We supply inspection microscopes to electronics and metalworking plants, whose operators sit at them for whole shifts and handle parts under the lens.
We need a tilting trinocular head: two eyepieces and a camera port.

1. It clamps into our stand's 47 mm ring mount by a round dovetail 6 mm high. The stand delivers parallel light; our objectives expect a 180 mm tube focal length.
2. The image is upright and not mirrored, with field number 26.5, lit to the edge with every objective.
3. Eyepieces have 30 mm barrels to ISO 10937, with the image 10 mm below the shoulder. Each weighs about 200 g.
4. The viewing angle adjusts in use from 5 degrees or less above horizontal to at least 35. It stays where it is left, without a lock, and moves with less than 25 N at the eyepieces. The view stays centred.
5. Eye spacing covers at least 55 to 70 mm. Focus doesn't change and the eyes stay level.
6. The camera adapter has a 42 mm round dovetail and needs its image 102 mm above the port's top face. Camera and adapter weigh up to 2 kg.
7. The user can send all the light to the eyes, or most of it to the camera while still seeing the part. Changing over takes less than 15 N, and the setting stays put.
8. Without eyepieces it measures at most 340 mm front to back at any setting. It weighs at most 5 kg without eyepieces and camera.
9. It works indoors on dusty benches. It need not be watertight.
10. We need 400 a year. This is a premium product: image and feel come before cost.
11. We are a small instrument maker, machining metal and assembling optics. All glass is bought finished. Our fitters align optics on a bench but don't hand-fit metal parts.

The designer's answer:

**Finding room for an upright image**

The light path decides the layout, so I start there. The simplest head forms one image, straight from a 180 mm tube lens into the eyepieces, and turns it upright with a prism. I add up what the binocular alone uses. From tilt axis to eyepiece image I need 129 mm along the tube and 40 mm across to the eye, 169 mm in all. Of that, 84 mm is glass, which counts as about 55 mm of air, so the binocular takes 140 mm. That leaves 40 mm for the selector, the erecting prism and the way to the axis. It doesn't fit.

So I form a first image inside the body and relay it. The relay inverts the image once more, which makes it upright, and it buys length. Running straight ahead to that first image fails on size. The camera's focus fixes the tube lens's back focus: 203 mm from lens to camera image, less 9.5 mm for 28 mm of glass, gives 193.5 mm. Straight ahead, the first image would lie about 175 mm in front of the objective beam. With 38 mm more to the axis and 139 mm to the eyepiece shoulders, I reach 352 mm before any housing, over the 340 mm allowed.

I therefore send the beam backwards first. The selector turns it to the rear at 28 mm height, and a Porro prism lifts it 32 mm and returns it forwards over the selector. A field lens of 107 mm shrinks the first image to 0.6x, about 16 mm across. A half-penta prism turns the beam 45 degrees down towards the tilt axis. The image forms in air at a field stop 7 mm behind that prism, so no glass surface shows its dust in focus. A 41 mm relay enlarges it 1.65x, which restores the 180 mm scale. Each eye sees eight reflections, an even number, so nothing is mirrored.

**A mirror that turns half as far**

When the binocular tilts, a mirror on the axis must turn half as far. A rhombus linkage would do it, but its slider and several joints all need their play taken out. I choose gears: a 20-tooth pinion fixed to the body drives a 40-tooth wheel, and two 30-tooth gears carry the motion back to the axis. One light spring keeps every tooth on the same flank. With the binocular level, the beam meets the mirror at only 22.5 degrees, so its 42 mm length shows the beam 16 mm.

Binocular and eyepieces weigh about 1.3 N m on the axis. Two acetal washers under a disc spring hold the angle: 490 N × 0.18 × 10 mm × 2 faces gives 1.8 N m. Friction alone would hold, but it would take 22 N to lift and 4 N to lower. Two balance springs pull with 1.5 N m when level and 0.85 at full tilt, so the hand feels about 11 to 15 N both ways. Dog-point screws stop the tilt at 0 and 42 degrees.

**Two eyes, one path length**

Sliding tubes would move each eyepiece 7.5 mm over the asked range and put the image out of focus by as much. I fold two arms about the incoming beam instead, each carrying it 40 mm sideways, so the path never changes. One eye has a 20 mm cube, a 40 mm prism and a 24 mm block; the other has the same cube and 64 mm of rhomboid path. Both make 84 mm. Behind the relay the rays slope by up to 10.5 degrees, while bare crown glass reflects totally only to 5.7, so the reflecting faces are silvered.

Hollow brass shafts with a 16 mm bore form the hinges and let the light through. A wave washer under each nut gives about 0.4 N m of friction. A sliding steel yoke takes a pin from each arm and makes both fold alike.

**Selector and camera**

A prism and a 20/80 cube, both 26 mm, sit 30 mm apart on a carriage that slides on two 8 mm rods. A sprung ball holds either end. Both glasses have the same path length, so focus stays.

The camera must not bear on the cover. Its port ring stands on a 6 mm bridge screwed to the chassis walls, with 1 mm of air to the cover all round. At 20 N over 94 mm, the 34 mm of metal beside the light hole sees 470 N mm / 204 mm³ = 2.3 MPa, where the alloy yields at about 240 MPa.

**Making and setting it**

One closed housing would leave the fitters working through holes. I split it into a chassis that carries all the working parts and a cover that carries only dust seals. Both are cast aluminium, which the mass limit favours, with draft and with seats milled afterwards. The cover's walls are 4 mm. The two tilt bores are machined in line.

Arms, swing housing, carriage and holders are milled aluminium with round inside corners and open pockets. Rings, sleeves and shafts are turned; gears are turned and hobbed, so their hubs lie below the tooth roots. The friction joint's pressure plates, the hinges' tabbed washers and wide thrust washers, and the field stop are laser-cut. The arm covers and end caps are curved thin shells, so I mould them in ABS with draft. Glass, screws, pins, disc and wave springs, felt and foam are bought.

Since the fitters don't hand-fit metal, four settings take up the optical errors:
- The tube lens spacer is picked from a ready-made set to set camera focus, 1 mm either way. The set runs from 0.5 to 2.5 mm in 0.1 mm steps, so the pick is at most 0.05 mm out. That is the camera's depth of focus with the widest beam the mount passes: 2 × 0.00055 mm × (180/26.5)² = 0.05 mm. The lens is bought to within 0.8 mm of its back focus, which leaves 0.2 mm for the metal. The wider tube lens called for below may pass a wider beam, which has less depth of focus, so the steps have to be worked out again with it.
- The Porro prism's block slides 2.5 mm either way for eyepiece focus.
- The pinion's trunnion turns 10 degrees either way in its slots, more than half a tooth, to aim the mirror.
- Each eyepiece sleeve shifts 0.3 mm to align the two eyes.

Assembly starts with the lens mount, selector and Porro prism in the open chassis. The binocular is built and its hinges set on the bench, then joined to the swing housing with gears and mirror. That unit slides between the walls slack, and the trunnions and stops follow. Next come the bridge with the forward optics, the balance springs, cover, port ring and selector rod.

**Against the brief**

1. Stand mount and 180 mm focal length: met, with a 47 mm dovetail 6 mm high and the relay restoring the scale.
2. Upright, unmirrored image: met. Field 26.5 lit to the edge: missed in part. The 24 mm holes under the selector glasses dim its rim at low power. I estimate 72% left there with the objective's pupil 100 mm below the tube lens, and 53% at 130 mm; from about 150 mm the edge goes dark with any objective. The half-penta prism's bare face may cost one edge a further 4%, or up to 20% at 130 mm. The selector glasses and their holes must be wider, as must the tube lens and every later lens, prism or opening that clips the beam; the sizes have to be worked out from the objectives' largest pupil and its distance, and will cost length and mass. The half-penta prism needs glass of higher index, to be worked out from the same figures. Such glass also moves the first image, at an index of 1.62 by 48 mm × (1/1.52 − 1/1.62), about 2 mm, so the field lens and relay have to be worked out with it. Flatness of field rests on the lens maker and is to be tested.
3. Eyepieces: met, with a 30.03 mm bore and the image 10 mm down.
4. Tilt range: met, 0 to 42 degrees. Holding and force: about 11 to 15 N by calculation, to be tested, since friction varies. Centred view: to be tested. The friction load leans the chassis walls slightly and may lift the mirror 0.06 mm, which shifts both eyes' images alike.
5. Eye spacing: met, 50 to 76 mm, with constant focus and level eyes. The yoke's guide must stay greased; dry, it can cock when only one arm is pushed. Users can't reach it, so it needs either grease proved to last or a dry-running lining, which the model lacks.
6. Camera dovetail, image height and load: met, with a 42 mm seat, the image 102 mm above the port and 2.3 MPa in the bridge.
7. Light selection: met, all to the eyes or 80% to the camera. Force: about 9 N estimated, to be tested.
8. Length: about 303 mm at the worst tilt and narrowest spacing. Mass: budgeted at 4.2 kg, but not shown by a sum of the pieces. The length keeps to 340 mm as drawn; both must be worked out with the wider optics.
9. Dust: felt and foam close the tilt opening except for a crooked gap of about 50 mm² at each end of the lower wiper. The 1 mm gap round the port ring and the hole round the selector rod have no seal. All these gaps must be closed with felt or foam, soft enough at the port to keep the camera's load off the cover. Then to be tested.
10. Volume: the processes suit 400 a year. Cost: not costed.
11. Bought glass: met. Bench alignment without fitting metal: met. A lens spacer faced on a lathe to suit each lens would break this, so the fitters pick a ready-made one. Castings, mouldings, laser-cut parts and coil springs have to be ordered from outside makers.

The model that follows doesn't yet have the wider optics, the new prism glass, the field lens, relay and spacer steps to suit them, or the missing dust seals, and can't be released without them. Before release, the yoke's grease must also be proved to last, or its guide lined.

design.py (build123d, millimetres) builds the pieces and their assembly, and ends with product, the parts list, where each made piece names the folder of its shop programs. Part 1 of 2:

FILE: design.py
"""Tilting, erect-image trinocular microscope head.

Light: tube lens f 180, selector prism, Porro prism, field lens, half-penta prism, field stop, tilt mirror, relay, binocular.
The first image, 0.6x, lies in air at the field stop, and the relay enlarges it 1.65x: erect, f 180 in all, 10 mm below the eyepiece shoulders.
The camera's image lies 102 mm above the port.
Set at the works: camera focus by the lens spacer, eyepiece focus by sliding the mirror block, the tilt mirror by turning the geared trunnion,
the two eyes by centring the sleeves, the frictions by the hinge nuts and the friction screws.
Body pieces are drawn about the optical axis, z = 0 at the cover's rim. Swinging pieces are drawn about the tilt axis:
Z forward along the beam, Y up, X toward the user's right.
"""
from functools import cache
from math import acos, asin, atan2, cos, degrees, hypot, pi, radians, sin, sqrt, tan

from build123d import *


PITCH = {2: 0.4, 2.5: 0.45, 3: 0.5, 4: 0.7, 5: 0.8, 8: 1.25}
CLEAR = {2: 2.4, 2.5: 2.9, 3: 3.4, 4: 4.5}
FINE = 0.75  # pitch of the ring threads
PLAY, TIGHT = 0.04, 0.03  # off a running shaft, on a pressed one

# Cover
FRONT, REAR, HALF, HEIGHT = -100, 76.5, 58, 94
TOP_FRONT, TOP_REAR, TOP_HALF, SKIRT = -95.5, 54.5, 56, 11
WALL, SHOULDER_R, EDGE_R = 4, 9, 2
REBATE_HALF, REBATE_HIGH = 55, 10.5
RIM_HIGH, END_GAP = 8.5, 0.2  # the rim closes on both ends of the chassis, against dust and stray light
MOUTH_HALF, MOUTH_TOP, MOUTH_R = 41.3, 84.2, 3  # opening for the swing housing
FELT, LOWER_WIPER, UPPER_WIPER = (1.5, 2), (10, 76, 8), (10, 76, 7)  # keep dust out of that opening
RELIEF_X, RELIEF_HALF, RELIEF_Z = -94.3, 51, (70, 87)  # clears the arms at full tilt and widest spacing
PORT_HOLE, ROD_HOLE = 60, 8.5

# Chassis
BASE, SEAT, FLOOR, SILL, FOOT, SADDLE, POST = -3.5, 3, 4.5, 9, 10, 47, 79  # heights
NOSE, TAIL, CHEEK, INSIDE, OUTSIDE, STOCK = -94, 70, 43, 44, 51.5, 1.5
BRIDGE_TOP, BRIDGE_FRONT, BRIDGE_REAR = 85, -33, 29

# Dovetail for the stand's 47 mm ring mount
DOVETAIL_D, NECK_D, DOVETAIL_HIGH, SPIGOT_D, FLANGE_D, FLANGE = 47, 43.5, 6, 48, 62, 2.5
LIFT = DOVETAIL_HIGH - BASE
APERTURE, CELL_D, RETAINER = 26.5, 32, 3.5
LENS_SEAT, SPACER, TUBE_LENS = -8.5, 1.5, 8  # the spacer is picked to suit each lens, from ready-made ones of 0.5 to 2.5 in steps of 0.1

# Camera port, for a 42 mm adapter dovetail with its image 102 above the face
PORT_D, PORT_TOP, PORT_FLOOR, PORT_BORE, PORT_CONE, CONE_ANGLE = 58, 102, 96, 49.5, 42, 14
CLAMP_Z, CLAMP_FLAT, WINDOW = 99, 28, 2
PORT_MOUTH = PORT_CONE - 2 * (PORT_TOP - PORT_FLOOR) * tan(radians(CONE_ANGLE))

# Selector
ROD_X, ROD_Z, ROD_END, ROD_D, GRIP_D, GRIP, RIBS = -13, 37, -78, 6.5, 8, 12, 9
PRISM, STROKE, LOW_BEAM = 26, 30, 28
GUIDE_X, GUIDE_Z, GUIDE_D, GUIDE_LONG = -24, 16, 8, 100
BALL, NOTCH, DETENT_LONG, CARRIAGE_FRONT, ROD_M, ROD_NECK, ROD_THREAD = 4, 0.5, 7.5, -44, 5, 3.9, 8
DETENT_SPRING = (0.5, 3.8, 7, 10)  # wire, outside, active coils, free length
DETENT_DROP = 2.5  # the ball bears under the upper rod's middle: it closes the fork and presses the bore onto the lower rod
FENCE, CARRIAGE_ENDS = 1, (STROKE - INSIDE, INSIDE)  # the ends stand 1 beyond the glass
DECK, ROD_LONG = LOW_BEAM - PRISM / 2, CARRIAGE_ENDS[0] - ROD_END
BALL_IN, BALL_OUT = [sqrt((d / 2 + BALL / 2) ** 2 - DETENT_DROP ** 2) for d in (GUIDE_D - 2 * NOTCH, GUIDE_D)]
NOTCHES = [(GUIDE_LONG + s * STROKE) / 2 for s in (-1, 1)]
GROOVES = [ROD_LONG - GRIP + 1 + k for k in range(RIBS)]

# Fixed optics
FOLD_X, HIGH_BEAM, PORRO, HALF_PENTA, FIELD_LENS = 38, 60, (60, 28), 28, (30, 4)
FOCUS = 2.5  # the mirror block slides so far either way, and the eyepieces' image twice as far
FIELD_STOP, FIRST_IMAGE, STOP_GAP = (42, 22, 0.5), 17, 7  # the plate, its hole, its distance from the half-penta prism
APEX = (FOLD_X + (HIGH_BEAM - LOW_BEAM) / 2, (LOW_BEAM + HIGH_BEAM) / 2)

# Tilt joint
PIVOT_X, PIVOT_Z, TILT, TILT_MAX = -79, 38, 25, 42
SWING_HALF, SWING_FACE, SWING_HIGH, EAR_R, EAR_IN, HOOD_END = 40, 36, 30, 27, 30, 74
FRONT_WALL, LIP, STOP_R, STOP_AT = 6, -12.5, 20, 205
STOP_M, STOP_LONG, STOP_PIN, STOP_DOG = 8, 12, 5.5, 4.3  # ISO 4028 set screw
TRUNNION_SEAT, SEAT_R, TRUNNION_D, JOURNAL, PINION_SEAT, TIP, BOLT_R = 47.5, 15, 16, 12, 6, 4, 11.25
TIP_LONG = 3  # short, so that the mirror carrier stays free when the friction load leans the walls
TIMING = 10  # the trunnion turns so far either way in its slots, more than half a tooth
BUSH_D, BUSH_LONG, PINION_HUB, CROSS_PIN = 14, 12.3, (8.5, 4), 2
JOURNAL_PLAY = PLAY + TIGHT  # the thin bush closes as it is pressed in
FRICTION_D, FRICTION, PRESSURE = 26, 0.5, 1
DISC_D, DISC, DISC_FREE = 28, 0.8, 1.8  # the friction screws press it 0.3: 490 N, 1.8 N m of friction in all
MODULE, PINION, WHEEL, GEAR, BACKLASH, FACE, HUB_D, HUB_LONG = 0.5, 20, 40, 30, 0.04, 5, 8, 6
TILT_MIRROR, LAY_ANGLE, LAY_END = (42, 24, 4), 45, 3
BACKLASH_SPRING = (0.4, 4, 40, 24)  # keeps the gears on one flank
BALANCE_SPRING = (1, 14, 17, 41)  # two lift 1.5 N m when level and 0.85 at full tilt; binocular and eyepieces weigh 1.3 and 1.1
POST_D, POST_SHANK, POST_NECK, POST_HEAD = 4, 6, 18, 6
EAR_CORNER = 130  # where the ear's round meets its flat top
GEAR_OUT = EAR_IN - 0.1
GEAR_IN = GEAR_OUT - FACE - HUB_LONG
MIRROR_SLOPE = (45 - TILT) / 2
DROP = HIGH_BEAM + HALF_PENTA * sin(pi / 4) / 2 - PIVOT_Z
PENTA_X = PIVOT_X + DROP + HALF_PENTA * (1 + sin(pi / 4)) / 2

# Binocular
PLATE, PLATE_SIZE, PLATE_R, THRUST = 4, (48, 42), 5, 0.5
ARM_REAR = SWING_FACE + PLATE + THRUST
HINGE_SEAM, ARM_FLANGE, ARM_FRONT, CAP_FRONT, SHOULDER = 75.5, 114.5, 117.5, 133, 139
BARREL_R, LOBE_R, ARM_R, ARM_CENTRE, COVER_EDGE = 21, 20, 30, (31, -17), 31.5
REACH, DROOP, EYES = 40, 35, (50, 76)
KINK, KINK_SLOPE, KINK_SIDE = 74, 23, -60  # the slanted underside
CAP_SCREW_Z, LOCK_Z = 127, 95
SHELL, CAP_WALL, LEDGE, LUG_Z = 2, 1.5, 9, 92
PARTING, DRAFT = COVER_EDGE + 0.2, 0.6
SLEEVE_D, SLEEVE_FLANGE, DIAL_D, CREASE = 36, 44, 32, (17.3, ARM_CENTRE[1] + ARM_R - 0.3)
EYEPIECE, EYEPIECE_DEEP = 30.03, 26.5  # 30 F8, for a 30 mm eyepiece barrel (ISO 10937)
CENTRING = 0.3  # each sleeve slides so far under its screws
SHAFT_D, SHAFT_THREAD, SHAFT_BORE, PILOT, SHAFT_RELIEF, SHAFT_IN, HINGE_LONG = 22, 20, 16, 1.3, 1.2, 5.5, 6.5
HINGE_FACE, NUT_D, NUT, NUT_PITCH, TAB, KEYWAY = 41, 29, 3, 0.5, 0.5, 3
WAVES, WAVE_STRIP, WAVE, WAVE_FREE = 3, 0.5, 0.55, 1.1  # the nut is set 0.05 short of solid: 110 N, 0.4 N m of friction, and no more than 5 arcmin of rock
YOKE, YOKE_HALF, YOKE_TOP, YOKE_BAR, YOKE_GUIDE, YOKE_PIN, YOKE_PIN_R = 3, 33, 18, 7, (22, -19), 3, 28.5
RELAY, RELAY_Z, RELAY_BORE = (14, 12), 30, 13
CUBE, CUBE_Z, RHOMB, RHOMB_Z, ARM_PIN, ARM_STOP_R, ARM_STOP_AT = 20, 58, 24, 88, 4, 17.5, 35
CHANNEL, HUB_BORE = RHOMB + 0.2, 30
TAB_AT = 2 * THRUST + HINGE_LONG
SHAFT_RUN = TAB_AT + TAB + WAVE + NUT
DIAL_UNDER, SKIRT_CUT = CAP_FRONT - CAP_WALL - 0.2, RHOMB_Z + RHOMB + 1
ARM_TOP, ARM_UNDER = ARM_CENTRE[1] + ARM_R, ARM_CENTRE[1] - ARM_R

UP, DOWN = (Align.CENTER, Align.CENTER, Align.MIN), (Align.CENTER, Align.CENTER, Align.MAX)
CUT = Mode.SUBTRACT


def facing(point, normal):
    return Location(Plane(origin=point, z_dir=normal))


def polar(r, angle):
    return r * cos(radians(angle)), r * sin(radians(angle))


def opening(eyes):
    """How far each arm swings up to give this eye spacing."""
    return degrees(asin(eyes / 2 / REACH)) - (90 - DROOP)


def mirrored(place):
    p, n = place.position, Plane(place).z_dir
    return facing((-p.X, p.Y, p.Z), (-n.X, n.Y, n.Z))


def hooked(a, b, beyond):
    """The ends of a tension spring whose loops go round the necks of two pins."""
    pull = (b - a).normalized()
    return a - pull * beyond, b + pull * beyond


SWINGS = [opening(eyes) for eyes in EYES]
YOKE_RISE = polar(YOKE_PIN_R, SWINGS[1])[1] + 0.5
SWING = Location(Plane((PIVOT_X, 0, PIVOT_Z), x_dir=(0, -1, 0), z_dir=(-cos(radians(TILT)), 0, sin(radians(TILT)))))
ARM = Rot(0, 0, -DROOP)  # x from the hinge to the eyepiece
EYE = ARM * Pos(REACH, 0, 0)
ACROSS = Rot(0, 90, 0)  # z along the tilt axis
ON_AXIS = ACROSS * Rot(0, 0, 180 - LAY_ANGLE)  # x toward the layshaft
LAY = ON_AXIS * Pos(MODULE * GEAR, 0, 0)
PINION_AT = SWING * ON_AXIS * Pos(0, 0, GEAR_OUT - FACE)
CARRIER = Rot(MIRROR_SLOPE + TILT, 0, 0)
KINK_PLANE = Plane(Pos(*ARM_CENTRE, KINK) * Rot(0, 0, KINK_SIDE) * Pos(ARM_R, 0, 0) * Rot(0, 90 + KINK_SLOPE, 0))
STOP_PLANE = Plane((PIVOT_X + DROP, 0, PIVOT_Z + DROP), x_dir=(0, 1, 0), z_dir=(-1, 0, -1)).offset(STOP_GAP)
HINGES = [Pos(0, 0, ARM_REAR) * Rot(180, 0, 0), Pos(0, 0, HINGE_SEAM)]  # z out of the right arm
TRUNNIONS = [Pos(PIVOT_X, s * TRUNNION_SEAT, PIVOT_Z) * Rot(90 * s, 0, 0) for s in (-1, 1)]  # z points inward

# Where screws and pins sit, with z out of the work
COVER_SCREWS = [facing((x, s * (HALF - 0.05), 5), (0, s, 0)) for s in (-1, 1) for x in (-82, 58)]
DOVETAIL_SCREWS = [Pos(*polar(27.5, a), SEAT + FLANGE) for a in (60, 180, 300)]
BLOCK_SCREWS = [facing((x, 0, BASE + 2.5), (0, 0, -1)) for x in (42, 58)]
BRIDGE_SCREWS = [Pos(x, s * 47, BRIDGE_TOP) for s in (-1, 1) for x in (-5, 19)]
HOLDER_SCREWS = [Pos(-28, s * 17.6, BRIDGE_TOP) for s in (-1, 1)]
STOP_SCREWS = [Location(STOP_PLANE) * Pos(s * 17.6, 0, FIELD_STOP[2]) for s in (-1, 1)]
PORT_SCREWS = [Pos(*polar(21.5, a), PORT_FLOOR - 2.5) for a in (90, 210, 330)]
SPANNER_HOLES = [Pos(*polar(14.4, a), RETAINER) for a in (20, 200)]
NUT_SPANNER_HOLES = [Pos(0, s * (SHAFT_D + NUT_D) / 4, NUT) for s in (-1, 1)]
CLAMP = facing((0, -CLAMP_FLAT, CLAMP_Z), (0, -1, 0))
ROD_SEAT = facing((ROD_X, CARRIAGE_ENDS[0], ROD_Z), (0, -1, 0))
GUIDES = [facing((GUIDE_X, -GUIDE_LONG / 2, z), (0, 1, 0)) for z in (GUIDE_Z, ROD_Z)]
GUIDE_SCREWS = [facing((GUIDE_X, 47.3, GUIDE_Z - GUIDE_D / 2 - 6), (0, 0, -1)), Pos(GUIDE_X, 47.3, SADDLE)]
DETENT = facing((GUIDE_X - BALL_IN, STROKE / 2, ROD_Z - DETENT_DROP), (-1, 0, 0))
BOLT_ANGLES = (0, 120, 240)
FLANGE_SCREWS, KEY_HOLES = [[Pos(*polar(BOLT_R, a + between), -FLANGE) * Rot(180, 0, 0) for a in BOLT_ANGLES] for between in (0, 60)]
PINION_PIN = facing((0, PINION_HUB[0] / 2, FACE + PINION_HUB[1] / 2), (0, 1, 0))
TRUNNION_PIN = TRUNNIONS[0].inverse() * PINION_AT * PINION_PIN
TILT_STOPS = [facing((PIVOT_X - polar(STOP_R, STOP_AT)[0], s * (CHEEK - 1 - STOP_DOG), PIVOT_Z + polar(STOP_R, STOP_AT)[1]), (0, s, 0)) for s in (-1, 1)]
SPRING_PINS = [facing((-EAR_IN + 5.4, 19, 20), (-1, 0, 0)), facing((-GEAR_IN + 1.5, -6.5, 14), (-1, 0, 0))]  # in the housing, in the carrier
POSTS = [SPRING_PINS[0], CARRIER * SPRING_PINS[1]]
HOOKS = hooked(*[Vector(-EAR_IN + 3, post.position.Y, post.position.Z) for post in POSTS], 0.7)
EAR_POSTS = [facing((s * (EAR_IN + SWING_HALF) / 2, polar(EAR_R, EAR_CORNER)[1], 5), (0, 1, 0)) for s in (1, -1)]
BRIDGE_POSTS = [facing((BRIDGE_REAR - 5, s * (EAR_IN + SWING_HALF) / 2, POST), (0, 0, -1)) for s in (-1, 1)]
BALANCE_HOOKS = [hooked((SWING * a * Pos(0, 0, POST_NECK)).position, (b * Pos(0, 0, POST_NECK)).position, 1.95) for a, b in zip(EAR_POSTS, BRIDGE_POSTS)]
BACKLASH_LONG, BALANCE_LONG = [(b - a).length for a, b in (HOOKS, BALANCE_HOOKS[0])]
PLATE_SCREWS = [facing((x, y, SWING_FACE - FRONT_WALL), (0, 0, -1)) for x in (-18, 18) for y in (-15, 15)]
ARM_STOPS = [facing((*polar(ARM_STOP_R, ARM_STOP_AT), z), (0, 0, way)) for z, way in ((ARM_REAR, -1), (HINGE_SEAM, 1))]
YOKE_PINS = [facing((s * YOKE_PIN_R, 0, ARM_REAR), (0, 0, -1)) for s in (1, -1)]
SHELL_SCREWS = [*[facing((38, LEDGE + 1.4, z), (0, 1, 0)) for z in (72.5, 108)], facing((26, ARM_UNDER + 0.08, LUG_Z), (0, -1, 0))]
SLEEVE_SCREWS = [Pos(*polar(20, a), ARM_FRONT + FLANGE) for a in (65, 115, 245, 295)]
CAP_SCREW = facing((SLEEVE_D / 2 + 2.7, 0, CAP_SCREW_Z), (1, 0, 0))
LOCK_SCREW = ARM * facing((-(HUB_BORE - 0.1) / 2 - 4, 0, LOCK_Z), (-1, 0, 0))


def block(x, y, z, mode=Mode.ADD):
    """A box between the ends of three spans."""
    with Locations((sum(x) / 2, sum(y) / 2, sum(z) / 2)):
        Box(x[1] - x[0], y[1] - y[0], z[1] - z[0], mode=mode)


def drilled(places, d, depth, start=0):
    with Locations(*[place * Pos(0, 0, -start) for place in places]):
        Cylinder(d / 2, depth, align=DOWN, mode=CUT)


def tapped(places, d, depth, start=0):
    drilled(places, d, depth, start)
    drilled(places, d - PITCH[d], depth + 2 * PITCH[d], start)


def near(shapes, *points):
    return [shapes.sort_by_distance(p)[0] for p in points]


def outline(*points):
    """A polygon; a point's third number rounds that corner."""
    with BuildSketch() as s:
        with BuildLine():
            Polyline([p[:2] for p in points], close=True)
        make_face()
        for p in points:
            if len(p) > 2:
                fillet(near(s.vertices(), p[:2]), p[2])
    return s.sketch


def both_sides(*half):
    """A polygon from its right half."""
    return outline(*half, *[(-x, *rest) for x, *rest in half[::-1]])


def turned(*points):
    """A piece of revolution from (diameter, z) corners."""
    with BuildPart() as p:
        with BuildSketch(Plane.XZ):
            add(outline(*[(d / 2, *rest) for d, *rest in points]))
        revolve(axis=Axis.Z)
    return p.part


def ring(bore, d, high):
    return turned((bore, 0), (d, 0), (d, high), (bore, high))


def coil(spring, long):
    return ring(spring[1] - 2 * spring[0], spring[1], long)


def looped_coil(spring, long):
    """A tension spring, to the middle of its loops' wire."""
    wire, r = spring[0], (spring[1] - spring[0]) / 2
    with BuildPart() as p:
        with Locations((0, 0, 1.5 * r)):
            add(coil(spring, long - 3 * r))
        with Locations(Plane.XZ), Locations((0, r), (0, long - r)):
            Torus(r, wire / 2)
        Box(3 * r, 3 * r, long, align=UP, mode=Mode.INTERSECT)
    return p.part


def stop_slot(pin, r, start, end):
    """The arc in which a stop pin runs from one angle to the other."""
    spare = degrees(0.1 / r)
    with BuildSketch() as s:
        with BuildLine():
            arc = CenterArc((0, 0), r, start + spare, end - start - 2 * spare)
        SlotArc(arc, pin + 0.2)
    return s.sketch


# ---- Body

def hull(inset, shoulder, edge):
    """The cover's outside, or its room, running on below the rim."""
    deep, lean, flare = -20, (TOP_FRONT - FRONT) / HEIGHT, (HALF - TOP_HALF) / HEIGHT
    with BuildPart() as p:
        with BuildSketch(Plane.XZ):
            add(outline((FRONT + lean * deep, deep), (REAR - flare * deep, deep), (REAR - flare * SKIRT, SKIRT, 10), (TOP_REAR, HEIGHT), (TOP_FRONT, HEIGHT)))
            if inset:
                offset(amount=-inset, kind=Kind.INTERSECTION)
        extrude(amount=2 * HALF, both=True)
        with BuildSketch(Plane.YZ) as across:
            foot, top = HALF - inset - flare * deep, TOP_HALF - inset + flare * inset
            add(outline((-foot, deep), (foot, deep), (top, HEIGHT - inset, shoulder), (-top, HEIGHT - inset, shoulder)))
        extrude(amount=2 * REAR - FRONT, both=True, mode=Mode.INTERSECT)
        fillet([e for e in p.edges() if e.bounding_box().size.X < 100 and e.center().Z > deep + inset + 1 and (e.bounding_box().size.Y < 100 or e.center().Z > HEIGHT / 2)], edge)
    return p.part


def cover_room():
    """The cover's cored inside, down to the rim's ledge."""
    with BuildPart() as p:
        add(hull(WALL, SHOULDER_R - WALL, 3))
        split(bisect_by=Plane.XY.offset(RIM_HIGH))
        fillet(p.edges().group_by(Axis.Z)[0], EDGE_R)
    return p.part


def make_cover():
    with BuildPart() as p:
        add(hull(0, SHOULDER_R, EDGE_R))
        add(cover_room(), mode=CUT)
        split(bisect_by=Plane.XY)
        with BuildSketch(), Locations(((NOSE + TAIL) / 2, 0)):
            RectangleRounded(TAIL - NOSE + 2 * END_GAP, 2 * REBATE_HALF, 4)
        extrude(amount=REBATE_HIGH, mode=CUT)
        with BuildSketch(Plane.YZ.offset(FRONT)):
            RectangleRounded(2 * MOUTH_HALF, 2 * MOUTH_TOP, MOUTH_R)
        extrude(amount=9, mode=CUT)
        with BuildSketch(Plane.YZ.offset(FRONT)), Locations((0, sum(RELIEF_Z) / 2)):
            RectangleRounded(2 * RELIEF_HALF, RELIEF_Z[1] - RELIEF_Z[0], 4)
        extrude(amount=RELIEF_X - FRONT, mode=CUT)
        drilled([Pos(0, 0, HEIGHT)], PORT_HOLE, WALL)
        drilled([facing((ROD_X, -HALF, ROD_Z), (0, -1, 0))], ROD_HOLE, 6)
        drilled(COVER_SCREWS, CLEAR[3], 4)
    return p.part


def chassis_casting():
    low, top, rim = BASE - STOCK, POST + STOCK, REBATE_HALF + STOCK
    wall = [(rim, low), (rim - 0.4, FOOT - 1.5, 2), (OUTSIDE, FOOT, 2), (OUTSIDE - 1.4, top), (CHEEK - STOCK, top), (CHEEK - STOCK - 1.4, FLOOR, 2)]
    with BuildPart() as p:
        with BuildSketch(Plane.YZ):
            add(both_sides(*wall))
        extrude(amount=-FRONT, both=True)
        with BuildSketch(Plane.XZ):
            add(outline((NOSE - STOCK, low), (TAIL + STOCK, low), (TAIL + 1, FOOT + 3, 3), (45, FOOT + 3, 8), (25, top + 1), (-11, top + 1),
                        (-16, SADDLE, 3), (-56, SADDLE, 6), (-64, 56, 6), (NOSE + 2, 56, 6)))
        extrude(amount=rim, both=True, mode=Mode.INTERSECT)
    return p.part

def make_chassis():
    with BuildPart() as p:
        add(chassis_casting())
        with BuildSketch(Plane.XY.offset(BASE)), Locations(((NOSE + TAIL) / 2, 0)):
            RectangleRounded(TAIL - NOSE, 2 * REBATE_HALF - 0.2, 4)
        extrude(amount=POST - BASE, mode=Mode.INTERSECT)
        block((FRONT, REAR), (-CHEEK, CHEEK), (SILL, HEIGHT), CUT)
        with BuildSketch(Plane.XY.offset(SILL)), Locations((CARRIAGE_FRONT - 13, 0)):  # the carriage stops on these faces
            RectangleRounded(REAR - FRONT, 2 * INSIDE, 12, align=(Align.MIN, Align.CENTER))
        extrude(amount=HEIGHT, mode=CUT)
        drilled([Pos(0, 0, SILL)], FLANGE_D + 4, SILL - SEAT)
        block((0, REAR), (-(PORRO[1] + PLAY) / 2, (PORRO[1] + PLAY) / 2), (SEAT, SILL), CUT)  # guides the mirror block
        drilled([Pos(0, 0, SEAT)], SPIGOT_D, SEAT - BASE)
        tapped(DOVETAIL_SCREWS, 3, SEAT - BASE, FLANGE)
        for wide, end in ((CLEAR[4], SEAT), (8, BASE)):
            with BuildSketch(Plane.XY.offset(BLOCK_SCREWS[0].position.Z)), Locations(*[(s.position.X, 0) for s in BLOCK_SCREWS]):
                SlotCenterToCenter(2 * FOCUS, wide)
            extrude(amount=end - BLOCK_SCREWS[0].position.Z, mode=CUT)
        tapped(BRIDGE_SCREWS, 3, 7.5, BRIDGE_TOP - POST)
        tapped(COVER_SCREWS, 3, 9.5)
        for y in (-HALF, HALF):
            with BuildSketch(Plane.XZ.offset(y)):
                add(outline((FRONT, PIVOT_Z - SEAT_R), (PIVOT_X + SEAT_R, PIVOT_Z - SEAT_R, SEAT_R), (PIVOT_X + SEAT_R, POST), (FRONT, POST)))
            extrude(amount=HALF - TRUNNION_SEAT, both=True, mode=CUT)
        drilled(TRUNNIONS, TRUNNION_D, 7, -7)
        tapped([t * s for t in TRUNNIONS for s in FLANGE_SCREWS] + [TRUNNIONS[1] * s for s in KEY_HOLES], 3, 6, FLANGE)
        drilled(TILT_STOPS, STOP_M, 16, -16)
        drilled(GUIDES, GUIDE_D, 2 * HALF, -HALF - GUIDE_LONG / 2)
        drilled([facing((ROD_X, -HALF, ROD_Z), (0, -1, 0))], ROD_D + 1, 20)
        drilled(GUIDE_SCREWS, 4, 8)
        drilled(GUIDE_SCREWS[:1], CLEAR[4], 14, -14)
    return p.part


def cell(top, glass, seat):
    """Corners of a bore that takes a glass on its seat and a threaded retainer."""
    return [(CELL_D, top), (CELL_D, glass - FINE), (CELL_D - 0.8, glass - FINE), (CELL_D - 0.8, seat), (APERTURE, seat)]


def make_dovetail():
    top = SEAT + FLANGE
    with BuildPart() as p:
        add(turned((APERTURE, -LIFT), (DOVETAIL_D - 1, -LIFT), (DOVETAIL_D, 0.5 - LIFT), (DOVETAIL_D, 1 - LIFT), (NECK_D, BASE - 0.5), (NECK_D, BASE + 0.5),
                   (SPIGOT_D - PLAY, BASE + 0.5), (SPIGOT_D - PLAY, SEAT), (FLANGE_D, SEAT), (FLANGE_D, top), *cell(top, LENS_SEAT + TUBE_LENS, LENS_SEAT)))
        drilled(DOVETAIL_SCREWS, CLEAR[3], FLANGE)
    return p.part


def make_lens_spacer():
    return ring(APERTURE, CELL_D - 1, SPACER)


def make_retainer():
    with BuildPart() as p:
        add(turned((APERTURE, 0), (CELL_D - 1, 0), (CELL_D, 0.5), (CELL_D, RETAINER), (APERTURE, RETAINER)))
        drilled(SPANNER_HOLES, 1, 1.5)
    return p.part


def make_port_ring():
    glass = PORT_FLOOR - RETAINER
    with BuildPart() as p:
        add(turned((APERTURE, BRIDGE_TOP), (PORT_D, BRIDGE_TOP), (PORT_D, PORT_TOP - 1.2), (PORT_D - 1, PORT_TOP - 0.6), (PORT_D - 2.5, PORT_TOP - 0.6), (PORT_D - 2.5, PORT_TOP),
                   (PORT_MOUTH, PORT_TOP), (PORT_CONE, PORT_FLOOR), *cell(PORT_FLOOR, glass, glass - WINDOW)))
        with BuildSketch(Plane.XY.offset(PORT_FLOOR)):  # two scallops leave the lugs standing
            for start, span in ((50, 80), (170, 200)):
                with BuildLine():
                    arc = CenterArc((0, 0), PORT_BORE / 2 - 4, start, span)
                SlotArc(arc, 8)
        extrude(amount=PORT_TOP - PORT_FLOOR, mode=CUT)
        with BuildSketch(Plane.XZ.offset(CLAMP_FLAT)), Locations((0, CLAMP_Z + 4)):
            SlotCenterToCenter(8, 8, rotation=90)
        extrude(amount=2, mode=CUT)
        drilled([CLAMP], 3, 5)
        drilled(PORT_SCREWS, CLEAR[2.5], PORT_FLOOR - BRIDGE_TOP)
        drilled(PORT_SCREWS, 5, 2.5, -2.5)
    return p.part


def make_bridge():
    with BuildPart() as p:
        with BuildSketch(Plane.XY.offset(POST)):
            side = [(BRIDGE_REAR, 50, 4), (-11, 50, 4), (BRIDGE_FRONT, 23, 4)]
            add(outline(*side, *[(x, -y, r) for x, y, r in side[::-1]]))
            Circle(PRISM / 2 + 1, mode=CUT)
        extrude(amount=BRIDGE_TOP - POST)
        drilled(BRIDGE_SCREWS + HOLDER_SCREWS, CLEAR[3], BRIDGE_TOP - POST)
        drilled(BRIDGE_POSTS, POST_D, BRIDGE_TOP - POST)
        tapped(PORT_SCREWS, 2.5, PORT_FLOOR - POST)
    return p.part


def make_prism_holder():
    back, gap = PENTA_X + 7, HALF_PENTA / 2 + 0.1
    with BuildPart() as p:
        block((PENTA_X - 33, back), (-gap - 7, gap + 7), (HIGH_BEAM - 17, POST))
        split(bisect_by=STOP_PLANE, keep=Keep.BOTTOM)
        block((FRONT, PENTA_X), (-gap, gap), (0, POST), CUT)
        lens = [facing((back, 0, HIGH_BEAM), (1, 0, 0))]
        drilled(lens, FIELD_LENS[0] + 0.1, FIELD_LENS[1] + 1)
        drilled(lens, APERTURE + 0.5, 7)
        tapped(HOLDER_SCREWS, 3, 7.5, BRIDGE_TOP - POST)
        tapped(STOP_SCREWS, 3, 7, FIELD_STOP[2])
    return p.part


def make_field_stop():
    with BuildPart() as p:
        with BuildSketch():
            RectangleRounded(*FIELD_STOP[:2], 2)
            Circle(FIRST_IMAGE / 2, mode=CUT)
        extrude(amount=FIELD_STOP[2])
        drilled([Location(STOP_PLANE).inverse() * s for s in STOP_SCREWS], CLEAR[3], FIELD_STOP[2])
    return p.part


def make_mirror_block():
    """A vee for the two silvered faces of the Porro prism."""
    (apex, middle), front, relief = APEX, FLANGE_D / 2 + FOCUS + 0.5, 5.5
    top = middle + apex - front + 4
    with BuildPart() as p:
        with BuildSketch(Plane.XZ):
            add(outline((front, SEAT), (TAIL - 4, SEAT), (TAIL - 4, 18), (53, top), (front, top), (front, middle + apex - front), APEX, (front, middle - apex + front)))
            with Locations((apex + 0.5 - 2 * relief, middle)):
                SlotCenterToCenter(2 * relief, 2 * relief, mode=CUT)
        extrude(amount=PORRO[1] / 2, both=True)
        tapped(BLOCK_SCREWS, 4, 10, SEAT - BLOCK_SCREWS[0].position.Z)
    return p.part


# ---- Selector

def make_carriage():
    ends, back, top = CARRIAGE_ENDS, GUIDE_X + 8, ROD_Z + 5
    with BuildPart() as p:
        block((CARRIAGE_FRONT, PRISM / 2 + 2), ends, (FOOT, DECK))
        block((PRISM / 2, PRISM / 2 + 2), ends, (DECK, DECK + FENCE))  # squares both prisms
        block((CARRIAGE_FRONT, back), ends, (FOOT, top))
        with BuildSketch(Plane.XY.offset(ROD_Z - 5)):  # boss for the rod, over the prism's slope
            add(outline((back - 1, ends[0]), (ROD_X + 5, ends[0]), (ROD_X + 5, 0, 2), (back, 8, 6), (back, 12), (back - 1, 12)))
        extrude(amount=10)
        block((GUIDE_X - (GUIDE_D + PLAY) / 2, GUIDE_X + (GUIDE_D + PLAY) / 2), ends, (ROD_Z - 5.5, top), CUT)  # fork on the upper rod
        drilled([Pos(0, y, DECK) for y in (0, STROKE)], PRISM - 2, DECK - FOOT)
        drilled(GUIDES[:1], GUIDE_D, GUIDE_LONG, -GUIDE_LONG)
        tapped([ROD_SEAT], ROD_M, ROD_THREAD + 1.5)
        mouth = [facing((CARRIAGE_FRONT, STROKE / 2, ROD_Z - DETENT_DROP), (-1, 0, 0))]
        drilled(mouth, 5, 8)
        drilled(mouth, 5 - PITCH[5], GUIDE_X - CARRIAGE_FRONT)
    return p.part


def make_guide_rod():
    d = GUIDE_D - PLAY
    with BuildPart() as p:
        add(turned((0, 0), (d - 1, 0), (d, 0.5), (d, GUIDE_LONG - 0.5), (d - 1, GUIDE_LONG), (0, GUIDE_LONG)))
        with Locations(*[(0, 0, z) for z in NOTCHES]):
            Torus(GUIDE_D / 2 - NOTCH + BALL / 2, BALL / 2, mode=CUT)
    return p.part


def make_detent_spring():
    return coil(DETENT_SPRING, DETENT_LONG)


def make_selector_rod():
    ribs = [(d, start + z) for start in GROOVES for d, z in ((GRIP_D, 0), (GRIP_D - 0.6, 0), (GRIP_D - 0.6, 0.5), (GRIP_D, 0.5))]
    return turned((0, -ROD_THREAD), (ROD_M - 1, -ROD_THREAD), (ROD_M, 0.5 - ROD_THREAD), (ROD_M, -1.5), (ROD_NECK, -1.5), (ROD_NECK, 0), (ROD_D, 0),
                  (ROD_D, ROD_LONG - GRIP - 0.75), (GRIP_D, ROD_LONG - GRIP), *ribs, (GRIP_D, ROD_LONG - 0.5), (GRIP_D - 1, ROD_LONG), (0, ROD_LONG))


# ---- Tilt joint

def make_swing_housing():
    hood = polar(hypot(SWING_FACE, SWING_HIGH), HOOD_END)
    lower = polar(EAR_R, -degrees(atan2(SWING_HIGH, SWING_FACE) + acos(EAR_R / hypot(SWING_FACE, SWING_HIGH))))
    upper = polar(EAR_R, EAR_CORNER)
    with BuildPart() as p:
        with BuildSketch(Plane.ZY) as side:
            with BuildLine():
                Polyline(lower, (SWING_FACE, -SWING_HIGH), (SWING_FACE, SWING_HIGH))
                RadiusArc((SWING_FACE, SWING_HIGH), hood, -hypot(SWING_FACE, SWING_HIGH))
                Polyline(hood, (hood[0], upper[1]), upper)
                ThreePointArc(upper, (-EAR_R, 0), lower)
            make_face()
            fillet(near(side.vertices(), (hood[0], upper[1])), 6)
            fillet(near(side.vertices(), (SWING_FACE, -SWING_HIGH), (SWING_FACE, SWING_HIGH), hood, upper), 2.5)
        extrude(amount=SWING_HALF, both=True)
        fillet([e for f in p.faces().filter_by(Axis.X) for e in f.edges()], EDGE_R)
        with BuildSketch(Plane.XY.offset(SWING_FACE - FRONT_WALL)), Locations((0, 2)):
            RectangleRounded(2 * EAR_IN, 50, 6)
        extrude(amount=-2 * SWING_FACE, mode=CUT)
        block((-EAR_IN, EAR_IN), (-SWING_FACE, 0), (-SWING_FACE, LIP), CUT)
        for x in (-SWING_HALF, SWING_HALF):
            with BuildSketch(Plane.ZY.offset(x)):
                add(stop_slot(STOP_PIN, STOP_R, STOP_AT - TILT_MAX, STOP_AT))
            extrude(amount=3.5, both=True, mode=CUT)
        with BuildSketch(Plane.XY.offset(SWING_FACE)):  # guides the yoke, under the holding plate's edges
            add(both_sides((*YOKE_GUIDE, 3), (YOKE_GUIDE[0], YOKE_TOP + YOKE_RISE, 3), (YOKE_HALF + 0.5, YOKE_TOP + YOKE_RISE, 3), (YOKE_HALF + 0.5, -SWING_FACE)))
        extrude(amount=-YOKE, mode=CUT)
        drilled([ACROSS], BUSH_D, 2 * SWING_HALF, -SWING_HALF)
        drilled([LAY], LAY_END, SWING_HALF, -SWING_HALF)
        drilled([LAY], CLEAR[3], SWING_HALF)  # for the drift that presses the layshaft in
        drilled(SPRING_PINS[:1], 2, SWING_HALF, -SWING_HALF)
        drilled(EAR_POSTS, POST_D, POST_SHANK + 2)
        drilled([Pos(0, 0, SWING_FACE)], NUT_D + 1, FRONT_WALL)
        drilled(PLATE_SCREWS, CLEAR[3], FRONT_WALL)
    return p.part


def make_pivot_bush():
    """Stands out of the ear, and carries the friction washer, pressure plate and disc spring."""
    return turned((JOURNAL, 0), (BUSH_D - 0.3, 0), (BUSH_D + TIGHT, 0.5), (BUSH_D + TIGHT, BUSH_LONG), (JOURNAL, BUSH_LONG))


def make_trunnion():
    shoulder, journal, seat = (TRUNNION_SEAT - x for x in (CHEEK, GEAR_OUT + PINION_HUB[1], GEAR_IN + FACE + 0.1))
    with BuildPart() as p:
        add(turned((0, -FLANGE), (2 * SEAT_R - 1, -FLANGE), (2 * SEAT_R - 1, 0), (TRUNNION_D - 0.02, 0), (TRUNNION_D - 0.02, shoulder), (JOURNAL - JOURNAL_PLAY, shoulder), (JOURNAL - JOURNAL_PLAY, journal - 0.4), (JOURNAL - 0.8, journal),
                   (PINION_SEAT - 0.02, journal), (PINION_SEAT - 0.02, seat - 0.5), (PINION_SEAT - 0.3, seat), (TIP - PLAY, seat), (TIP - PLAY, seat + TIP_LONG), (TIP - 1, seat + TIP_LONG + 0.5), (0, seat + TIP_LONG + 0.5)))
        with BuildSketch():
            for a in BOLT_ANGLES:
                with BuildLine():
                    arc = CenterArc((0, 0), BOLT_R, a - TIMING, 2 * TIMING)
                SlotArc(arc, CLEAR[3])
        extrude(amount=-FLANGE, mode=CUT)
        drilled(KEY_HOLES, CLEAR[2], FLANGE)  # for a pin spanner on the right, the friction screws' key on the left
        drilled([TRUNNION_PIN], CROSS_PIN, PINION_HUB[0])
    return p.part


def make_friction_washer():
    return ring(BUSH_D + 0.2, FRICTION_D, FRICTION)


def make_pressure_plate():
    """Lies on the friction washer, under the disc spring or the friction screws; the tilt stop keeps it from turning."""
    big, small = FRICTION_D / 2 + 0.5, STOP_PIN / 2 + 2
    tangent = degrees(acos((big - small) / STOP_R))
    (x0, y0), (x1, y1) = polar(big, tangent), polar(small, tangent)
    with BuildPart() as p:
        with BuildSketch():
            with BuildLine():
                ThreePointArc((x0, y0), (-big, 0), (x0, -y0))
                Line((x0, -y0), (STOP_R + x1, -y1))
                ThreePointArc((STOP_R + x1, -y1), (STOP_R + small, 0), (STOP_R + x1, y1))
                Line((STOP_R + x1, y1), (x0, y0))
            make_face()
            Circle(BUSH_D / 2 + 0.15, mode=CUT)
            with Locations((STOP_R, 0)):
                Circle(STOP_PIN / 2 + 0.15, mode=CUT)
        extrude(amount=PRESSURE)
    return p.part


def make_spring_post():
    d, low, high = POST_D + TIGHT, POST_NECK - 1, POST_NECK + 1
    return turned((0, -POST_SHANK), (POST_D - 0.3, -POST_SHANK), (d, 0.5 - POST_SHANK), (d, low), (POST_D - 1.2, low), (POST_D - 1.2, high), (POST_HEAD, high), (POST_HEAD, high + 1.5), (0, high + 1.5))


def make_balance_spring():
    return looped_coil(BALANCE_SPRING, BALANCE_LONG)


def toothed(count, bore):
    """A spur gear with 20 degree flanks and a tooth on +x."""
    r, base = MODULE * count / 2, MODULE * count / 2 * cos(radians(20))
    involute = lambda at: tan(acos(min(base / at, 1))) - acos(min(base / at, 1))
    flank = [(at, degrees((pi * MODULE / 2 - BACKLASH) / 2 / r + involute(r) - involute(at))) for at in (r - MODULE, r, r + MODULE)]
    with BuildPart() as p:
        with BuildSketch():
            with BuildLine():
                for k in range(count):
                    rise, fall, after = ([polar(at, 360 * (k + on) / count + s * a) for at, a in flank] for on, s in ((0, -1), (0, 1), (1, -1)))
                    ThreePointArc(*rise)
                    RadiusArc(rise[2], fall[2], -flank[2][0])
                    ThreePointArc(*fall[::-1])
                    ThreePointArc(fall[0], polar(r - 1.25 * MODULE, 360 * (k + 0.5) / count), after[0])
            make_face()
            Circle(bore / 2, mode=CUT)
        extrude(amount=FACE)
    return p.part


def make_pinion():
    with BuildPart() as p:
        add(toothed(PINION, PINION_SEAT))
        with Locations((0, 0, FACE)):
            add(ring(PINION_SEAT, *PINION_HUB))
        drilled([PINION_PIN], CROSS_PIN, PINION_HUB[0] + 1, -0.5)
    return p.part


def make_wheel():
    return toothed(WHEEL, HUB_D)


def make_hub_gear():
    end = FACE + HUB_LONG
    with BuildPart() as p:
        add(toothed(GEAR, TIP))
        add(turned((TIP, FACE), (HUB_D + TIGHT, FACE), (HUB_D + TIGHT, end - 0.5), (HUB_D - 0.3, end), (TIP, end)))
    return p.part


def make_layshaft():
    run = EAR_IN - GEAR_IN + 0.1
    return turned((0, -1.5), (6, -1.5), (6, 0), (TIP - PLAY, 0), (TIP - PLAY, run), (LAY_END + TIGHT, run), (LAY_END + TIGHT, run + 6.5), (LAY_END - 0.3, run + 7), (0, run + 7))


def make_mirror_carrier():
    long, wide, thick = TILT_MIRROR
    with BuildPart() as p:
        block((-GEAR_IN - FACE, GEAR_IN), (-thick - 5, -thick), (-18, 18))
        block((-GEAR_IN - FACE, GEAR_IN), (-thick, 6.5), (-6.5, 6.5))
        block((-wide / 2 - 0.5, wide / 2 + 0.5), (-thick, long), (-long, long), CUT)
        fillet(near(p.edges(), (GEAR_IN - 1, 6.5, 6.5)), 6)  # clears the teeth of the layshaft's gear
        drilled([ACROSS], HUB_D, GEAR_IN, -GEAR_IN)
        drilled([ACROSS], TIP, EAR_IN)
        drilled(SPRING_PINS[1:], 2, 13, -12)
    return p.part


def make_backlash_spring():
    return looped_coil(BACKLASH_SPRING, BACKLASH_LONG)

# ---- Binocular

def make_holding_plate():
    with BuildPart() as p:
        with BuildSketch(Plane.XY.offset(SWING_FACE)):
            RectangleRounded(*PLATE_SIZE, PLATE_R)
        extrude(amount=PLATE)
        with Locations((0, 0, SWING_FACE + PLATE)):
            Cylinder(NUT_D / 2, HINGE_LONG, align=DOWN)
            Hole(SHAFT_D / 2)
        with BuildSketch(Plane.XY.offset(SWING_FACE + PLATE)):
            add(stop_slot(ARM_PIN, ARM_STOP_R, ARM_STOP_AT + SWINGS[0], ARM_STOP_AT + SWINGS[1]))
        extrude(amount=-2.5, mode=CUT)
        tapped(PLATE_SCREWS, 3, PLATE, FRONT_WALL)
    return p.part


def make_yoke():
    """Slides up and down in the swing housing's face; a pin of each arm runs in its slots, so that both fold alike."""
    inner, bar = YOKE_GUIDE[0] + PLAY, YOKE_GUIDE[1] - YOKE_RISE
    pull = YOKE_PIN_R - polar(YOKE_PIN_R, SWINGS[1])[0]
    with BuildPart() as p:
        with BuildSketch(Plane.XY.offset(SWING_FACE - YOKE + 0.05)):
            add(both_sides((inner, bar, 3), (inner, YOKE_TOP, 3), (YOKE_HALF, YOKE_TOP, 3), (YOKE_HALF, -5, 10), (inner + YOKE_BAR - 1, bar - YOKE_BAR, 9)))
            with Locations(*[(s * (YOKE_PIN_R - pull / 2), 0) for s in (-1, 1)]):
                SlotCenterToCenter(pull + 0.4, YOKE_PIN + PLAY, mode=CUT)
        extrude(amount=YOKE - 0.1)
    return p.part


def make_hollow_shaft():
    """Piloted in the right arm and screwed home; the keyways take the driver, then the tab washer."""
    d, relief, thread = SHAFT_D - 0.03, SHAFT_THREAD - SHAFT_RELIEF, -PILOT - SHAFT_RELIEF
    with BuildPart() as p:
        add(turned((SHAFT_BORE, -SHAFT_IN), (relief, -SHAFT_IN), (SHAFT_THREAD, 0.5 - SHAFT_IN), (SHAFT_THREAD, thread), (relief, thread), (relief, -PILOT), (d, -PILOT),
                   (d, SHAFT_RUN - 0.4), (d - 0.8, SHAFT_RUN), (SHAFT_BORE, SHAFT_RUN)))
        block((-KEYWAY / 2, KEYWAY / 2), (-SHAFT_D, SHAFT_D), (TAB_AT - 0.3, SHAFT_RUN), CUT)
    return p.part


def make_hinge_nut():
    with BuildPart() as p:
        add(ring(SHAFT_D, NUT_D, NUT))
        drilled(NUT_SPANNER_HOLES, 1.5, 1.5)
    return p.part


def make_tab_washer():
    """Turns with the shaft, so that the wave washer rubs on nothing."""
    with BuildPart() as p:
        with BuildSketch():
            Circle(NUT_D / 2)
            Circle(SHAFT_D / 2 + 0.15, mode=CUT)
            with Locations((0, SHAFT_D / 2 - 0.5), (0, 0.5 - SHAFT_D / 2)):
                Rectangle(KEYWAY - 0.25, 3)
        extrude(amount=TAB)
    return p.part


def make_hinge_washer():
    """The wide thrust face that keeps an arm square."""
    with BuildPart() as p:
        add(ring(SHAFT_D + 0.3, HINGE_FACE, THRUST))
        drilled([Pos(*polar(ARM_STOP_R, ARM_STOP_AT), THRUST)], ARM_PIN + 0.3, THRUST)
    return p.part


def make_relay_cell():
    rear, seat, shoulder, end = RELAY_Z - RELAY[1] / 2 - 0.5, RELAY_Z + RELAY[1] / 2, ARM_REAR - SHAFT_RUN, SWING_FACE + PLATE
    return turned((RELAY[0] + 0.05, rear), (RELAY[0] + 3, rear), (RELAY[0] + 3, shoulder), (SHAFT_BORE - 0.05, shoulder), (SHAFT_BORE - 0.05, end),
                  (RELAY_BORE, end), (RELAY_BORE, seat), (RELAY[0] + 0.05, seat))


def make_thrust_washer():
    return ring(SHAFT_D + 0.2, NUT_D, THRUST)


@cache
def arm_section(barrel, r=BARREL_R, tip=0.5, gap=0.3):
    """The right arm seen from the eyepiece, with its half of the hinge barrel or with the hollow that clears the other half."""
    nose = Rot(0, 0, -SWINGS[0])  # the face that comes up to the other arm
    low = (nose * Pos(0.5, -r)).position
    with BuildSketch() as s:
        with Locations(ARM_CENTRE):
            Circle(ARM_R)
        add(outline((0, ARM_CENTRE[1]), ARM_CENTRE, (ARM_CENTRE[0], ARM_TOP), (0, ARM_TOP)))
        with Locations(nose * Pos(0.5 - ARM_R, 0)):
            Rectangle(2 * ARM_R, 4 * ARM_R, mode=CUT)
        Circle(r) if barrel else Circle(r + gap, mode=CUT)
        fillet(near(s.vertices(), (nose * Pos(0, -2 * r)).position), 8)
        fillet(near(s.vertices(), low), 5 if barrel else 5.5)
        fillet(near(s.vertices(), (r - 4, ARM_TOP)), 5 if barrel else tip)
    return s.sketch


def crease_ends(barrel_at_rear):
    return (ARM_REAR + 0.8, HINGE_SEAM - 0.8) if barrel_at_rear else (HINGE_SEAM + THRUST + 0.8, ARM_FRONT - 0.8)


def arm_body(barrel_at_rear):
    """What both arms share, drawn right-handed."""
    seam = HINGE_SEAM + (0 if barrel_at_rear else THRUST)
    with BuildPart() as p:
        for barrel, start, end in ((barrel_at_rear, ARM_REAR, seam), (not barrel_at_rear, seam, ARM_FRONT)):
            with BuildSketch(Plane.XY.offset(start)):
                add(arm_section(barrel))
            extrude(amount=end - start)
        with BuildSketch(Plane.XY.offset(ARM_REAR)):  # room under the cover, and the flat for its lug
            add(outline((41, 20), (41, -5), (COVER_EDGE, -14.5, 10), (COVER_EDGE, ARM_UNDER + SHELL), (10, ARM_UNDER + SHELL), (10, -60), (70, -60), (70, 20)))
        extrude(amount=ARM_FLANGE - ARM_REAR, mode=CUT)
        block((COVER_EDGE, 70), (-60, 20), (ARM_REAR, ARM_REAR + 3.5), CUT)
        with BuildSketch(Plane.ZX.offset(LEDGE)):  # the cover's upper edge lies in this ledge
            add(outline((0, COVER_EDGE), (ARM_FLANGE, COVER_EDGE, 4), (ARM_FLANGE, 70), (0, 70)))
        extrude(amount=10, mode=CUT)
        split(bisect_by=KINK_PLANE, keep=Keep.BOTTOM)
        start, end = crease_ends(barrel_at_rear)
        with BuildSketch(Plane.ZX.offset(CREASE[1] + 1.15)), Locations(((start + end) / 2, CREASE[0])):  # the line along the barrel's foot
            SlotCenterToCenter(end - start, 2.3)
        extrude(amount=-1.1, taper=45, mode=CUT)
        drilled([EYE * Pos(0, 0, ARM_FRONT)], 31, EYEPIECE_DEEP - SHOULDER + ARM_FRONT)  # room for the eyepiece's barrel
        drilled(YOKE_PINS[:1], YOKE_PIN, 7.5)
        tapped(SHELL_SCREWS, 2, 6.5)
        tapped([EYE * s for s in SLEEVE_SCREWS], 2, 4.5, FLANGE)
    return p.part


def make_right_arm():
    with BuildPart() as p:
        add(arm_body(True))
        across = Plane(ARM * Plane.YZ.location)
        for floor, end in ((-CUBE / 2 - 0.1, CUBE_Z + RHOMB / 2), (REACH - RHOMB / 2, ARM_FLANGE - 4)):  # the cube's pocket, the channel for prism and block
            start = CUBE_Z - RHOMB / 2
            with BuildSketch(across.offset(floor)), Locations((0, (start + end) / 2)):
                RectangleRounded(CHANNEL, end - start, 6)
            extrude(amount=2 * REACH, mode=CUT)
        with BuildSketch(Plane(EYE).offset(ARM_FRONT)):
            RectangleRounded(RHOMB + 8, CHANNEL, 4)
        extrude(amount=-14, mode=CUT)
        drilled([Pos(0, 0, HINGE_SEAM)], SHAFT_THREAD, HINGE_SEAM)
        drilled(HINGES, SHAFT_D, PILOT)
        drilled(ARM_STOPS, ARM_PIN, 6.5)
    return p.part


def make_left_arm():
    with BuildPart() as p:
        add(arm_body(False))
        with BuildSketch(Plane(ARM).offset(RHOMB_Z)), Locations((REACH / 2, 0)):
            RectangleRounded(REACH + RHOMB + 8, CHANNEL, 4)
        extrude(amount=ARM_FRONT - RHOMB_Z, mode=CUT)
        drilled([Pos(0, 0, ARM_FRONT)], HUB_BORE, ARM_FRONT - HINGE_SEAM - THRUST - HINGE_LONG)
        drilled([Pos(0, 0, ARM_FRONT)], SHAFT_D, ARM_FRONT)
        with BuildSketch(Plane.XY.offset(HINGE_SEAM + THRUST)):
            add(stop_slot(ARM_PIN, ARM_STOP_R, 180 - ARM_STOP_AT - 2 * SWINGS[1], 180 - ARM_STOP_AT - 2 * SWINGS[0]))
        extrude(amount=2.5, mode=CUT)
        drilled([LOCK_SCREW], 2, 4)
        drilled([LOCK_SCREW], 4.5, 3, -2.7)
        mirror(about=Plane.YZ, mode=Mode.REPLACE)
    return p.part


def shell_form(inset):
    """The outside of an arm cover, or its room."""
    with BuildPart() as p:
        with Locations((*ARM_CENTRE, 0)):
            Cylinder(ARM_R - inset, SHOULDER, align=UP)
        split(bisect_by=Plane(Pos(PARTING, 0, ARM_REAR + inset) * Rot(0, -1, 0)))
        split(bisect_by=KINK_PLANE.offset(-inset), keep=Keep.BOTTOM)
        fillet([e for e in p.edges() if e.bounding_box().max.Z < KINK + 10 and e.bounding_box().size.X > 1], 2.5 - inset)
        split(bisect_by=Plane.YZ.offset(PARTING))
    return p.part


@cache
def make_right_arm_cover():
    with BuildPart() as pads:  # under the screws
        with BuildSketch(Plane.YZ.offset(42)), Locations(*[(LEDGE + 2.5, s.position.Z) for s in SHELL_SCREWS[:2]]):
            Rectangle(5.02, 6.4)
        extrude(amount=-7.2, taper=DRAFT)
    with BuildPart() as p:
        add(shell_form(0))
        add(shell_form(SHELL) - pads.part, mode=CUT)
        with BuildSketch(Plane.ZX):
            add(outline((0, PARTING), (ARM_FLANGE - 0.5, PARTING, 4), (ARM_FLANGE - 0.2, 65), (0, 65)))
        extrude(amount=2 * ARM_R, both=True, mode=Mode.INTERSECT)
        with BuildSketch(Plane.YZ.offset(PARTING)), Locations((ARM_UNDER + SHELL / 2 + 0.02, LUG_Z)):  # lug
            Rectangle(SHELL - 0.04, 9)
        extrude(amount=-9, taper=DRAFT)
        drilled(SHELL_SCREWS, CLEAR[2], 3, -0.5)
        drilled(SHELL_SCREWS[:2], 4.4, 4, -4)
    return p.part


def make_left_arm_cover():
    return make_right_arm_cover().mirror(Plane.YZ)


def cap_form(lobe, inset):
    """The outside of an end cap, or its room."""
    with BuildPart() as p:
        with BuildSketch(Plane.XY.offset(ARM_FRONT)):
            add(arm_section(lobe, LOBE_R, 1.8, 0.5))
            if inset:
                offset(amount=-inset)
        extrude(amount=CAP_FRONT - ARM_FRONT - inset, taper=2)
        if not inset:
            fillet(p.edges().group_by(Axis.Z)[-1], 1)
    return p.part


def cap(lobe):
    with BuildPart() as boss:
        with BuildSketch(Plane(EYE * Plane.YZ.location).offset(SLEEVE_D / 2 - 1)):
            add(outline((-3.5, CAP_SCREW_Z - 3.6, 3), (3.5, CAP_SCREW_Z - 3.6, 3), (3.8, CAP_FRONT), (-3.8, CAP_FRONT)))
        extrude(amount=10)
    with BuildPart() as p:
        add(cap_form(lobe, 0))
        add(cap_form(lobe, CAP_WALL).cut(boss.part), mode=CUT)
        with BuildSketch(Plane(EYE).offset(ARM_FRONT)):
            Circle(SLEEVE_D / 2 + 0.27)
        extrude(amount=SHOULDER - ARM_FRONT, taper=DRAFT, mode=CUT)
        drilled([EYE * CAP_SCREW], CLEAR[2], 3)
        drilled([EYE * CAP_SCREW], 4.4, 8, -8)
        if lobe:
            drilled([Pos(0, 0, CAP_FRONT)], DIAL_D + 2 * CENTRING + 0.4, CAP_WALL)
            drilled([Pos(0, 0, ARM_FRONT + 0.6)], 2 * BARREL_R + 0.6, 0.6)  # clears the other arm
            drilled([Rot(0, 0, -SWINGS[0]) * Pos(0, -BARREL_R, ARM_FRONT + 0.6)], 7, 0.6)  # and its corner at the narrowest spacing
            block((-0.5, 0.5), (DIAL_D / 2, DIAL_D / 2 + 2.5), (CAP_FRONT - 0.3, CAP_FRONT), CUT)  # index for the scale
    return p.part


def make_right_cap():
    return cap(True)


def make_left_cap():
    return cap(False).mirror(Plane.YZ)


def make_sleeve():
    seat, neck = ARM_FRONT + FLANGE, SLEEVE_D - 2 * CENTRING  # the neck leaves the screw heads room when the sleeve is centred
    with BuildPart() as p:
        add(turned((EYEPIECE, ARM_FRONT), (SLEEVE_FLANGE, ARM_FRONT), (SLEEVE_FLANGE, seat), (neck, seat), (neck, seat + 2.5), (SLEEVE_D, seat + 2.5), (SLEEVE_D, SHOULDER - 0.6), (SLEEVE_D - 1.2, SHOULDER),
                   (EYEPIECE + 0.8, SHOULDER), (EYEPIECE, SHOULDER - 0.4)))
        block((-SLEEVE_FLANGE, -SLEEVE_D / 2 - 0.05), (-SLEEVE_D, SLEEVE_D), (0, SHOULDER), CUT)  # clears the hinge
        drilled(SLEEVE_SCREWS, 2 + 2 * CENTRING, FLANGE)
        drilled([CAP_SCREW], 2, 6)
    return p.part


TICKS = [90 + 2 * opening(eyes) for eyes in range(EYES[0], EYES[1], 5)]


def make_scale_disc():
    """Closes the hinge and turns with the left arm; a tick every 5 mm of eye spacing."""
    with BuildPart() as p:
        add(turned((0, CAP_FRONT), (DIAL_D, CAP_FRONT), (DIAL_D, DIAL_UNDER), (DIAL_D + 2, DIAL_UNDER), (DIAL_D + 2, ARM_FRONT), (HUB_BORE - 0.1, ARM_FRONT), (HUB_BORE - 0.1, LOCK_Z - 1.5), (HUB_BORE - 2, LOCK_Z - 1.5), (HUB_BORE - 2, CAP_FRONT - 3), (0, CAP_FRONT - 3)))
        with Locations(Rot(0, 0, 180 + DROOP)):
            block((4, DIAL_D), (-DIAL_D, DIAL_D), (0, SKIRT_CUT), CUT)  # clears the prism
        with BuildSketch(Plane.XY.offset(CAP_FRONT)), Locations(*[Rot(0, 0, a) * Pos(DIAL_D / 2 - 2.5, 0) for a in TICKS]):
            SlotCenterToCenter(3, 1)
        extrude(amount=-0.2, mode=CUT)
    return p.part
